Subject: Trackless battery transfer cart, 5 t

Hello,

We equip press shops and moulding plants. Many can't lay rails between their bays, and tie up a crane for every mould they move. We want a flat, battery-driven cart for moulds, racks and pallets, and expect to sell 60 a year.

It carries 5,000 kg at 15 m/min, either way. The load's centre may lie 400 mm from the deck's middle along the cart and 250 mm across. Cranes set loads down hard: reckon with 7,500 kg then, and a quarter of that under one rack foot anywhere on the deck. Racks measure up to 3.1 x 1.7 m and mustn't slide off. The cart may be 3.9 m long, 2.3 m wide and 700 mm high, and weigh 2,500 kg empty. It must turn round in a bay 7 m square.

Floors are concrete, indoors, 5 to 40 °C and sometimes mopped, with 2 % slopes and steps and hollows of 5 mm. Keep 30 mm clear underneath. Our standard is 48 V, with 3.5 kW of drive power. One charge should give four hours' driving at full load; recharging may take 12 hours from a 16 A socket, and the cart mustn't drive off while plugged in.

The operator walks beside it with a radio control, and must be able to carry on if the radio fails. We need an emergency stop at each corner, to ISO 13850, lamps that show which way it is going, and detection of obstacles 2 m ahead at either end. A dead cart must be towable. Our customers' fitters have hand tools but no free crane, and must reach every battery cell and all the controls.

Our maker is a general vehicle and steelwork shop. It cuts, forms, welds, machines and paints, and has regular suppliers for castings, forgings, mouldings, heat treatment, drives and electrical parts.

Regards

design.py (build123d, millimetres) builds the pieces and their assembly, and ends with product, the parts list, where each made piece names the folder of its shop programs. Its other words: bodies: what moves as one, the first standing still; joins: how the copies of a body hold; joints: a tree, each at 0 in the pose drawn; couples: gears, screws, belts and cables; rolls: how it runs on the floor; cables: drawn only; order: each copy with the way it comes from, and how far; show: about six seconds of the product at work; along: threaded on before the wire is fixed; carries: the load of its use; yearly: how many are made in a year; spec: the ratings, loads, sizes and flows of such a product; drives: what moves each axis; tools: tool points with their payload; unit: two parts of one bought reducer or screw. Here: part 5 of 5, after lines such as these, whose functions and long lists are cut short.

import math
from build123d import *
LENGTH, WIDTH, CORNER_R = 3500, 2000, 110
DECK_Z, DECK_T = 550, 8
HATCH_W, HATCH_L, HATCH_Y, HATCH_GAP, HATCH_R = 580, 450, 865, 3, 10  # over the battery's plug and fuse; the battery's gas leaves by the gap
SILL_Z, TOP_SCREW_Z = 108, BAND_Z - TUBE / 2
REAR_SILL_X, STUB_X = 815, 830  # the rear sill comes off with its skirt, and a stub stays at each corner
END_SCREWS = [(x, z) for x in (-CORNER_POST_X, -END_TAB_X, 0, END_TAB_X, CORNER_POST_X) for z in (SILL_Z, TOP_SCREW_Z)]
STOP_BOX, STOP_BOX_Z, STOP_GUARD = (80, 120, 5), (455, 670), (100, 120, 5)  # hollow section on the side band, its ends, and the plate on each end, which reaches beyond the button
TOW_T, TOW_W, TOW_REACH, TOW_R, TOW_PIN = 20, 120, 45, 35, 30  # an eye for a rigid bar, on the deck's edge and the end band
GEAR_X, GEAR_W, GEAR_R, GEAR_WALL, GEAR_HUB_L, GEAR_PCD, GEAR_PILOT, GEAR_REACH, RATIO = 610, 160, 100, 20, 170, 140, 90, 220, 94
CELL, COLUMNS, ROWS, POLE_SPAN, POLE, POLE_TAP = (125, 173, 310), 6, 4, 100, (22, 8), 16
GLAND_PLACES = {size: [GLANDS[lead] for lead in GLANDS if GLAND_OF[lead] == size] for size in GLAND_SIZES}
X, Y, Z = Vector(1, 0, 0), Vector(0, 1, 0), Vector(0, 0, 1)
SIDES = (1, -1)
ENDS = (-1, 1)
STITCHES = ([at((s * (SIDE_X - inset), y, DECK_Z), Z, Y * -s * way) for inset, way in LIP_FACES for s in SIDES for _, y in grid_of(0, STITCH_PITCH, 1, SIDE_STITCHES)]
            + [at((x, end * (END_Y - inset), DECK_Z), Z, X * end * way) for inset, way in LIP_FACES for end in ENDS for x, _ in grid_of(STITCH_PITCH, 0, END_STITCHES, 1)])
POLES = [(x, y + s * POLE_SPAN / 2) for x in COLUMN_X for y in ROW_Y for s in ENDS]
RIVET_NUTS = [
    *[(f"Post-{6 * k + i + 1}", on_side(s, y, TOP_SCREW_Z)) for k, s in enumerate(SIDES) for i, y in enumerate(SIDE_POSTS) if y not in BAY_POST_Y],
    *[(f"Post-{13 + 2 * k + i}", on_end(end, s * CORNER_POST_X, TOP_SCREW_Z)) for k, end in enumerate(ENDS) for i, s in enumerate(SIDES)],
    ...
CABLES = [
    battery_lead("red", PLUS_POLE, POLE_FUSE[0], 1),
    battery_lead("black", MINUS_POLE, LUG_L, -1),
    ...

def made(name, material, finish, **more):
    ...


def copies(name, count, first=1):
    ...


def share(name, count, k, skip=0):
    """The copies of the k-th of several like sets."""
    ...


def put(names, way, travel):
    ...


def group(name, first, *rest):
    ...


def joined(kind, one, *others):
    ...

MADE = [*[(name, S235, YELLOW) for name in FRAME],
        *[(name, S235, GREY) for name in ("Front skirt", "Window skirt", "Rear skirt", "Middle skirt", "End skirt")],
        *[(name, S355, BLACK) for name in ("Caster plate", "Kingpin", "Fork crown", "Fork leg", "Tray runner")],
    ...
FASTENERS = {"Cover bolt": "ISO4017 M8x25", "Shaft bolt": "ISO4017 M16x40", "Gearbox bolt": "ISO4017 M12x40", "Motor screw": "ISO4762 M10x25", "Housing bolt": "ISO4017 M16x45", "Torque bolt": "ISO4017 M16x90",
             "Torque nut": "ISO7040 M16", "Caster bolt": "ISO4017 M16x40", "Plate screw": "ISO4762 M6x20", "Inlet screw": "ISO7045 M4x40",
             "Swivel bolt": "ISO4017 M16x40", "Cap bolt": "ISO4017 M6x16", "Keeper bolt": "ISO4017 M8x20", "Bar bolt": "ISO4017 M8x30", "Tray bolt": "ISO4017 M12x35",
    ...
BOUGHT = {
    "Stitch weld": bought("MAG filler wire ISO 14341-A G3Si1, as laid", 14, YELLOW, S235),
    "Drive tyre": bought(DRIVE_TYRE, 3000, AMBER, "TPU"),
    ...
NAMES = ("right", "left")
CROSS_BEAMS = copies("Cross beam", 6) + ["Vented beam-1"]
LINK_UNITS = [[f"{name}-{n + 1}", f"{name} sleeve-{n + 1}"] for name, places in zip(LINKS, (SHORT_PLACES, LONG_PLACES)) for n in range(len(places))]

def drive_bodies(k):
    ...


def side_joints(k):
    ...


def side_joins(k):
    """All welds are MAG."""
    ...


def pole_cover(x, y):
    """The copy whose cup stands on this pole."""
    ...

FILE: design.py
def rivet_nuts(way, loose=False):
    """Those that go in from this side: in the frame, or in the rear sill."""
    return [f"Rivet nut-{n + 1}" for n, (tube, place) in enumerate(RIVET_NUTS) if place.z_axis.direction.dot(way) > 0.5 and (tube == "Rear sill-1") == loose]


def frame_steps():
    order = [{"put": copies("Main beam", 2)}, put(CROSS_BEAMS, Z, 200), put(copies("Hatch ledge", 2), Z, 100), put(copies("Hatch header", 2), Z, 100),
             put(copies("Gutter", 2) + copies("Caster pad", 2), -Z, 100), put(copies("Gusset", 10), Z, 150)]
    for k, s in enumerate(SIDES):
        order += [put(share("Beam cap", 2, k), Y * -s, 30), put(f"Side band-{k + 1}", X * s, 100), put(f"End band-{k + 1}", Y * -s, 100)]
    return order + [
        put(copies("Corner post", 4), Z, 500), put(copies("Torque lug", 2), -Z, 400),
        put("Deck plate-1", Z, 50), put(copies("Drive hanger", 4), -Z, 500), put(copies("Hanger web", 4), -Z, 400), put(copies("Drive pad", 2), -Z, 250),
        put(copies("Lifting lug", 4) + copies("Rail hanger", 4) + copies("Conduit", 2) + ["Box cradle-1", "Charger shelf-1", "Junction pad-1", "Earth stud-1"], -Z, 500),
        *[put(f"Tray rail-{k + 1}", X * -s, 100) for k, s in enumerate(SIDES)], put(copies("Roller lug", 2), -Z, 100),
        put(copies("Skirt tab", 15) + ["Junction plate-1"], -Z, 450), put(copies("Post", 16), -Z, 400),
        put(["Control sill-1", "Plain sill-1", "End sill-1", *copies("Short sill", 2), *copies("Sill stub", 2)], -Z, 100), put(copies("Sill cap", 8), -Z, 100),
        put(copies("Catch foot", 2), -Z, 500), put(copies("Catch sole", 2), -Z, 50), *[put(f"Tow eye-{k + 1}", Y * end, 60) for k, end in enumerate(ENDS)],
        *[put(share("Stop box", 2, k), X * s, 100) for k, s in enumerate(SIDES)], *[put([f"Stop guard-{n}" for n in range(first, 9, 2)], way, 50) for first, way in ((1, -Z), (2, Z))],
        put("Lip half-1", Z, 100), put("Lip half-2", Z, 100), put(copies("Stitch weld", len(STITCHES)), Z, 100),
        *[put(rivet_nuts(way), way, 30) for way in (X, -X, Y, -Y)], *[put(f"Tube plug-{k + 5}", X * -s, 20) for k, s in enumerate(SIDES)],
        *[put(share("Tube plug", 2, 1 - k) + share("Conduit bush", 2, k), Y * end, 20) for k, end in enumerate(ENDS)],
        *[{"put": share("Conduit bush", 2, k, 4), "path": [list(X * (-65 * s)), [0, 0, -500]]} for k, s in enumerate(SIDES)]]  # up between main beam and side band


def drive_steps(k):
    n, name, out = k + 1, NAMES[k], X * SIDES[k]
    outer, inner = 2 * k + 1, 2 * k + 2
    housings = [group(f"housing {m}", f"Bearing housing-{m}", put(f"Lip seal-{m}", way, 80), put(f"Housing dowel-{m}", Z, 40), put(f"Angle nipple-{m}", -Z, 30)) for m, way in ((outer, out), (inner, -out))]
    bearing = lambda m: [f"Drive bearing inner ring-{m}", f"Drive bearing outer ring-{m}"]
    return [*housings, group(f"{name} drive wheel", f"Drive wheel-{n}", put([f"Drive tyre-{n}", f"Drive tyre band-{n}"], out, 150)), group(f"{name} seal cover", f"Seal cover-{n}", put(f"Cover seal-{n}", out, 40)),
            group(f"{name} torque arm", f"Torque arm-{n}", put([f"Torque bush-{n}", f"Bush sleeve-{n}"], -out, 50)),
            group(f"{name} wheel set", f"Drive shaft-{n}", put(f"Wheel key-{n}", Z, 40), put(f"@{name} drive wheel", out, 250), put(f"Wheel spacer-{n}", out, 100),
                  put(f"@housing {outer}", out, 100), put(bearing(outer), out, 80), put(f"Locknut-{n}", out, 40), put(f"Blind cover-{n}", out, 40), put(share("Cover bolt", 4, outer - 1), out, 40),
                  put(f"@housing {inner}", -out, 300), put(bearing(inner), -out, 260), put(f"Seal sleeve-{n}", -out, 240), put(f"@{name} seal cover", -out, 240), put(share("Cover bolt", 4, inner - 1), -out, 40),
                  put(f"Gearbox key-{n}", Z, 120), put([f"Gearbox {part}-{n}" for part in ("case", "output", "input")], -out, 220), put(f"End washer-{n}", -out, 30), put(f"Shaft bolt-{n}", -out, 60),
                  put([f"{part}-{n}" for part in ("Motor stator", "Motor rotor", "Motor key", "Brake body", "Release switch", "Brake disc", "Encoder")], -Y, 100), put(share("Motor screw", 4, k), -Y, 50),
                  put(f"@{name} torque arm", -out, 60), put(share("Washer M12", 8, k), -out, 30), put(share("Gearbox bolt", 8, k), -out, 60)),
            put(f"@{name} wheel set", -Z, 420), put(share("Washer M16", 4, k), -Z, 250), put(share("Housing bolt", 4, k), -Z, 250),
            put(f"Washer M16-{9 + 2 * k}", -out, 20), {"put": [f"Torque bolt-{n}"], "path": [list(out * -180), [0, 0, -400]]}, put(f"Washer M16-{10 + 2 * k}", out, 40), put(f"Torque nut-{n}", out, 40)]


def caster_steps(k):
    n, name, out = k + 1, NAMES[k], X * SIDES[k]
    first, second = 2 * k + 1, 2 * k + 2
    ball = lambda m: [f"Wheel bearing inner ring-{m}", f"Wheel bearing outer ring-{m}"]
    taper = lambda m: [f"Swivel bearing cone-{m}", f"Swivel bearing cup-{m}"]
    return [group(f"{name} idle wheel", f"Caster wheel-{n}", put([f"Caster tyre-{n}", f"Caster tyre band-{n}"], out, 150), put(ball(first), out, 50), put(f"Distance tube-{n}", -out, 150), put(ball(second), -out, 50)),
            group(f"{name} swivel head", f"Swivel housing-{n}", put(taper(first), -Z, 70), put(f"Swivel seal-{n}", -Z, 30), put(f"Grease nipple-{n}", -Y, 20)),
            group(f"{name} caster", f"Fork crown-{n}", put(share("Fork leg", 2, k), -Z, 50), put(f"Kingpin-{n}", Z, 50), put(f"@{name} swivel head", Z, 180), put(taper(second), Z, 70), put(f"Swivel nut-{n}", Z, 40),
                  put(f"Swivel cap-{n}", Z, 30), put(share("Cap bolt", 4, k), Z, 30), put(f"@{name} idle wheel", -Z, 300), put(share("Axle spacer", 2, k), -Z, 200),
                  put(f"Caster axle-{n}", out, 250), put(f"Keeper plate-{n}", Z, 40), put(share("Keeper bolt", 2, k), out, 40),
                  put(f"Caster plate-{n}", Z, 160), put(share("Washer M16", 4, k, 12), Z, 140), put(share("Swivel bolt", 4, k), Z, 180)),
            put(f"@{name} caster", -Z, 500), put(share("Washer M16", 4, k, 20), -Z, 400), put(share("Caster bolt", 4, k), -Z, 400)]


def electric_steps():
    """The battery rolls in from the rear as one. Its plug, its fuse and both end poles lie under the hatch; for work on cells and links it is drawn out again."""
    panel = [["Key switch-1", "Switch key-1"], ["Pilot lamp-1", "Pilot lens-1"], ["Speed potentiometer-1", "Speed knob-1"], *[[f"Selector switch-{n}", f"Selector knob-{n}"] for n in (1, 2)], ["Pendant socket-1"], ["Charge meter-1"]]
    clips = copies("Motor cable clip", 2) + copies("Encoder cable clip", 2) + copies("Power cable clip", 3)
    roller = lambda n, way: [put([f"Tray roller-{n}", f"Roller stud-{n}"], way, 60), put(f"Roller nut-{n}", -way, 30)]
    past_cradle, over_sill = [[0, 0, -100], [0, 40, 0], [0, 0, -300]], [[0, 0, -30], [-120, 0, 0]]
    return [*[group(f"bar {n}", f"Hold-down bar-{n}", put(f"Cell pad-{n}", -Z, 20)) for n in range(1, ROWS + 1)],
            group("battery", "Battery tray-1", put(copies("Tray end", 2), Z, 400),
                  *[put(f"Tray {part}-{k + 1}", X * s, 40) for part in ("runner", "lug") for k, s in enumerate(SIDES)], *roller(1, X), *roller(2, -X),
                  put(copies("Tray liner", 2) + copies("Row separator", ROWS - 1), Z, 400), put(copies("Column separator", COLUMNS + 1), Z, 400), put(copies("Cell", 24), Z, 400),
                  *[put(f"@bar {n}", Z, 60) for n in range(1, ROWS + 1)], put(copies("Bar bolt", 8), Z, 40), put(copies("Bar nut", 8), -Z, 30),
                  *[put(unit, Z, 40) for unit in (*LINK_UNITS, ["Cable lug-1", "Lug sleeve-1"])], put(["Fuse-1", "Battery socket-1"], Z, 40),
                  put(copies("Pole bolt", len(POLES)) + copies("Socket screw", 2), Z, 40), put(copies("Pole cap", len(POLES)), Z, 20)),
            put("Junction box-2", -Z, 500), put(copies("Apparatus screw", 2, 11), -Z, 500),
            put(["Charger-1", "Sounder-1", "Plus post-1", "Minus post-1", "Aerial-1", *copies("Lead cleat", 2)], -Z, 400), {"put": clips, "path": past_cradle}, {"put": copies("Power cable clip", 2, 4), "path": over_sill},
            put(copies("Apparatus screw", 8) + copies("Apparatus screw", 4, 13), -Z, 350), {"put": copies("Clip screw", 7), "path": past_cradle}, {"put": copies("Clip screw", 2, 8), "path": over_sill},
            *[{"put": [name], "path": over_sill} for name in ("Earth lug-1", "Earth washer-1", "Toothed washer-1", "Earth nut-1")],
            *[{"put": names, "path": [[0, 50, 0], [0, 0, -400]]} for names in (["Junction box-1"], copies("Apparatus screw", 2, 9))],
            *roller(3, -X), *roller(4, X), put("@battery", Y, 1450), *[put(f"Rail stop bolt-{k + 1}", X * s, 50) for k, s in enumerate(SIDES)],
            put(copies("Tray washer", 2), Y, 50), put(copies("Tray bolt", 2), Y, 80), {"put": ["Battery plug-1"], "path": [[-30, 0, 0], [0, 0, 40], [100, 0, 0], [0, 0, 200]]},
            group("panel", "Mounting plate-1", put([*copies("Motor controller", 2), "Contactor-1", "Negative bar-1", "Converter-1", "Receiver-1", "Safety relay-1", "Control fuse-1", *copies("Standoff", 6)], Z, 100),
                  put(copies("Module screw", 16), Z, 120), put("Interface board-1", Z, 100), put(copies("Board screw", 6), Z, 100)),
            group("lid", "Box lid-1", put("Lid gasket-1", -Z, 40)),
            group("control box", "Control box-1", put("Box side-1", Y, 20), put("Box side-2", -Y, 20), put("Box rim-1", Z, 20), put(copies("Lid nut", 2), -Y, 20), put(copies("Lid nut", 2, 3), Y, 20),
                  put("@panel", Z, 300), *[put([f"Slide channel-{n}", f"Slide runner-{n}"], -Z, 30) for n in (1, 2)], put(copies("Plate screw", 4), Z, 300),
                  *[put(copies(size, len(places)), -X, 20) for size, places in GLAND_PLACES.items()],
                  *[{"put": copies(f"{size} nut", len(places)), "path": [[20, 0, 0], [0, -15, 0], [0, 0, 150]]} for size, places in GLAND_PLACES.items()],
                  {"put": ["Isolator-1"], "path": [[-25, 0, 0], [0, 0, 250]]}, put("Panel nut-1", X, 20), put("Isolator knob-1", X, 20), *[put(device, X, 70) for device in panel], {"put": copies("Panel nut", 7, 2), "path": [[-55, 0, 0], [0, -15, 0], [0, 0, 180]]},
                  put(copies("Legend plate", 8), X, 20), put("@lid", Z, 60), put(copies("Lid screw", 2), Y, 20), put(copies("Lid screw", 2, 3), -Y, 20)),
            put("@control box", X, 520), put(copies("Slide washer", 4), -Z, 130), put(copies("Slide bolt", 4), -Z, 130), put("Mains inlet-1", -X, 80), put(copies("Inlet screw", 2), -Z, 60)]


def skirt_steps():
    order = []
    for k, (skirt, out) in enumerate((("Front skirt-1", X), ("Rear skirt-1", X), ("Window skirt-1", -X), ("Rear skirt-2", -X))):
        order += [put(skirt, out, 120), put(share("Skirt screw", 8, k), out, 30),
                  put([f"Stop {part}-{k + 1}" for part in ("bezel", "switch", "head")], out, 120), put(share("Bezel screw", 4, k), out, 20)]
    order += [put("Middle skirt-1", -X, 30), put(copies("Skirt screw", 4, 33), -X, 30)]
    order += [group("rear sill", "Rear sill-1", put(rivet_nuts(Y, True), Y, 30), put("Tube plug-7", X, 20), put("Tube plug-8", -X, 20))]
    in_sill = [f"Skirt screw-{47 + n}" for n, (x, z) in enumerate(END_SCREWS) if z == SILL_Z and abs(x) < REAR_SILL_X]
    for k, end in enumerate(ENDS):
        sill = [put("@rear sill", -Y, 30), put(in_sill, Y, 30)] if end > 0 else []
        out, lamps = Y * end, [put([f"{part}-{m}" for part in ("Lamp", "Indicator lens", "Tail lens")], Y * end, 50) for m in (2 * k + 1, 2 * k + 2)]
        order += [group(f"end skirt {k + 1}", f"End skirt-{k + 1}", *lamps, put(share("Lamp screw", 12, k), out, 20), put(share("Lamp nut", 12, k), -out, 20),
                        put(share("Sensor bracket", 2, k), -out, 30), put(share("Bracket screw", 4, k), out, 20),
                        put(share("Obstacle sensor", 2, k), -out, 80), put(share("Sensor screw", 4, k), Z, 80), *sill),
                  put(f"@end skirt {k + 1}", out, 120), put([screw for screw in share("Skirt screw", 10, k, 36) if screw not in in_sill], out, 30)]
    return order + [group("hatch", "Hatch-1", put(copies("Hatch rib", 3), -Z, 20)), put("@hatch", Z, 120)]


product = {
    "name": "Trackless battery transfer cart, 5 t",
    "yearly": 60,
    "pieces": {**{name: piece for row in MADE for name, piece in made(*row).items()}, **{name: {"bought": size, "finish": "zinc steel"} for name, size in FASTENERS.items()}, **BOUGHT},
    "bodies": {"frame": ["Deck plate-1"], **drive_bodies(0), **drive_bodies(1)},
    "joins": [*side_joins(0), *side_joins(1), *joined("weld", "Deck plate-1", *CROSS_BEAMS, "Box cradle-1", "Junction pad-1"), *joined("weld", "Lip half-1", "Lip half-2"),
              *[[f"Lip half-{1 + (place.position.Y > 0)}", f"Stitch weld-{n + 1}", "weld"] for n, place in enumerate(STITCHES)],  # the beads of the lip's weld to the deck
              *joined("weld", "Side band-2", *copies("Skirt tab", 2, 9), "Earth stud-1"), *joined("weld", "Main beam-1", "Conduit-1", "Box cradle-1"), *joined("weld", "Conduit-2", "Cross beam-6", "Vented beam-1"),
              *[[tube, f"Rivet nut-{n + 1}", "crimp"] for n, (tube, _) in enumerate(RIVET_NUTS)], *[[f"Conduit-{n % 2 + 1}", f"Conduit bush-{n + 1}", "press"] for n in range(4)],
              *joined("weld", "Control box-1", "Box rim-1"), *joined("glue", "Box lid-1", "Lid gasket-1"), *joined("glue", "Battery tray-1", *copies("Tray liner", 2)), *[[f"Hold-down bar-{n}", f"Cell pad-{n}", "glue"] for n in range(1, ROWS + 1)],
              *joined("weld", "Charger shelf-1", "Cross beam-5", "Cross beam-6"), *joined("weld", "Hatch-1", *copies("Hatch rib", 3)), *joined("rests", "Hatch-1", *copies("Hatch ledge", 2)),
              *[[pole_cover(*pole), f"Pole cap-{n + 1}", "press"] for n, pole in enumerate(POLES)], *joined("press", "Battery socket-1", "Battery plug-1"),
              *joined("glue", "Control box-1", *copies("Legend plate", 8)), *joined("press", "Speed potentiometer-1", "Speed knob-1"), *joined("press", "Isolator-1", "Isolator knob-1"),
              *[join for n in range(1, 5) for join in joined("glue", f"Lamp-{n}", f"Indicator lens-{n}", f"Tail lens-{n}")]],
    "joints": [*side_joints(0), *side_joints(1)],
    "couples": [{"follows": f"{name} rotor", "drive": f"{name} wheel", "ratio": s * RATIO, "between": [f"Gearbox input-{k + 1}", f"Gearbox output-{k + 1}"], "unit": True} for k, (name, s) in enumerate(zip(NAMES, SIDES))],
    # 11.1 N m x 94 at 80 % gives 840 N m; the controller limits the peak to the gearbox's rating. 96 degrees a second are 15 m/min.
    # Fully loaded it needs 3.6 kN of their 11.2 kN of pull. At a friction of 0.7, swinging the casters from rest takes 430 N m a wheel with the 5 t in the middle,
    # and 740 N m, a yaw moment of 8.3 kN m, with it 700 further forward. With it 470 to one side as well, the far drive wheel keeps 7.9 kN and gives 9.3 kN m.
    # Both moments fall with the floor's friction, so it turns on a wet floor too.
    "drives": [{"joint": f"{name} wheel", "by": [f"Motor stator-{k + 1}", f"Motor rotor-{k + 1}"], "rated": 840, "peak": 1550, "speed": 96, "brake": True} for k, name in enumerate(NAMES)],
    "rolls": {"along": [0, -1, 0], "wheels": [[f"{name} {joint}", f"{tyre}-{k + 1}"] for joint, tyre in (("wheel", "Drive tyre"), ("caster wheel", "Caster tyre")) for k, name in enumerate(NAMES)]},
    "tools": [{"on": "Deck plate-1", "at": [0, 0, DECK_Z], "payload_kg": 5000}],
    "carries": [{"on": ["Deck plate-1"], "newtons": 49050}],
    "cables": CABLES,
    "order": [*frame_steps(), *drive_steps(0), *drive_steps(1), *caster_steps(0), *caster_steps(1), *electric_steps(), *skirt_steps()],
    "show": [{"light": True, "seconds": 0.4}, {"move": {"roll": 600}, "seconds": 2.4},
             {"move": {"roll": 350, "right swivel": 180, "left swivel": -180}, "seconds": 1.6}, {"move": {"roll": 0}, "seconds": 1.6}],
    "spec": {"size": [LENGTH + 2 * (TOW_REACH + TOW_R), WIDTH + 2 * STOP_GUARD[0], STOP_BOX_Z[1] + STOP_GUARD[2]], "grams": 2300000, "volts": 48, "watts": 3500,
             "loads": [{"on": "Deck plate-1", "newtons": 73600, "way": [0, 0, -1]}, {"on": "Hatch-1", "newtons": 18400, "way": [0, 0, -1], "at": [0, HATCH_Y, DECK_Z]}]},
}
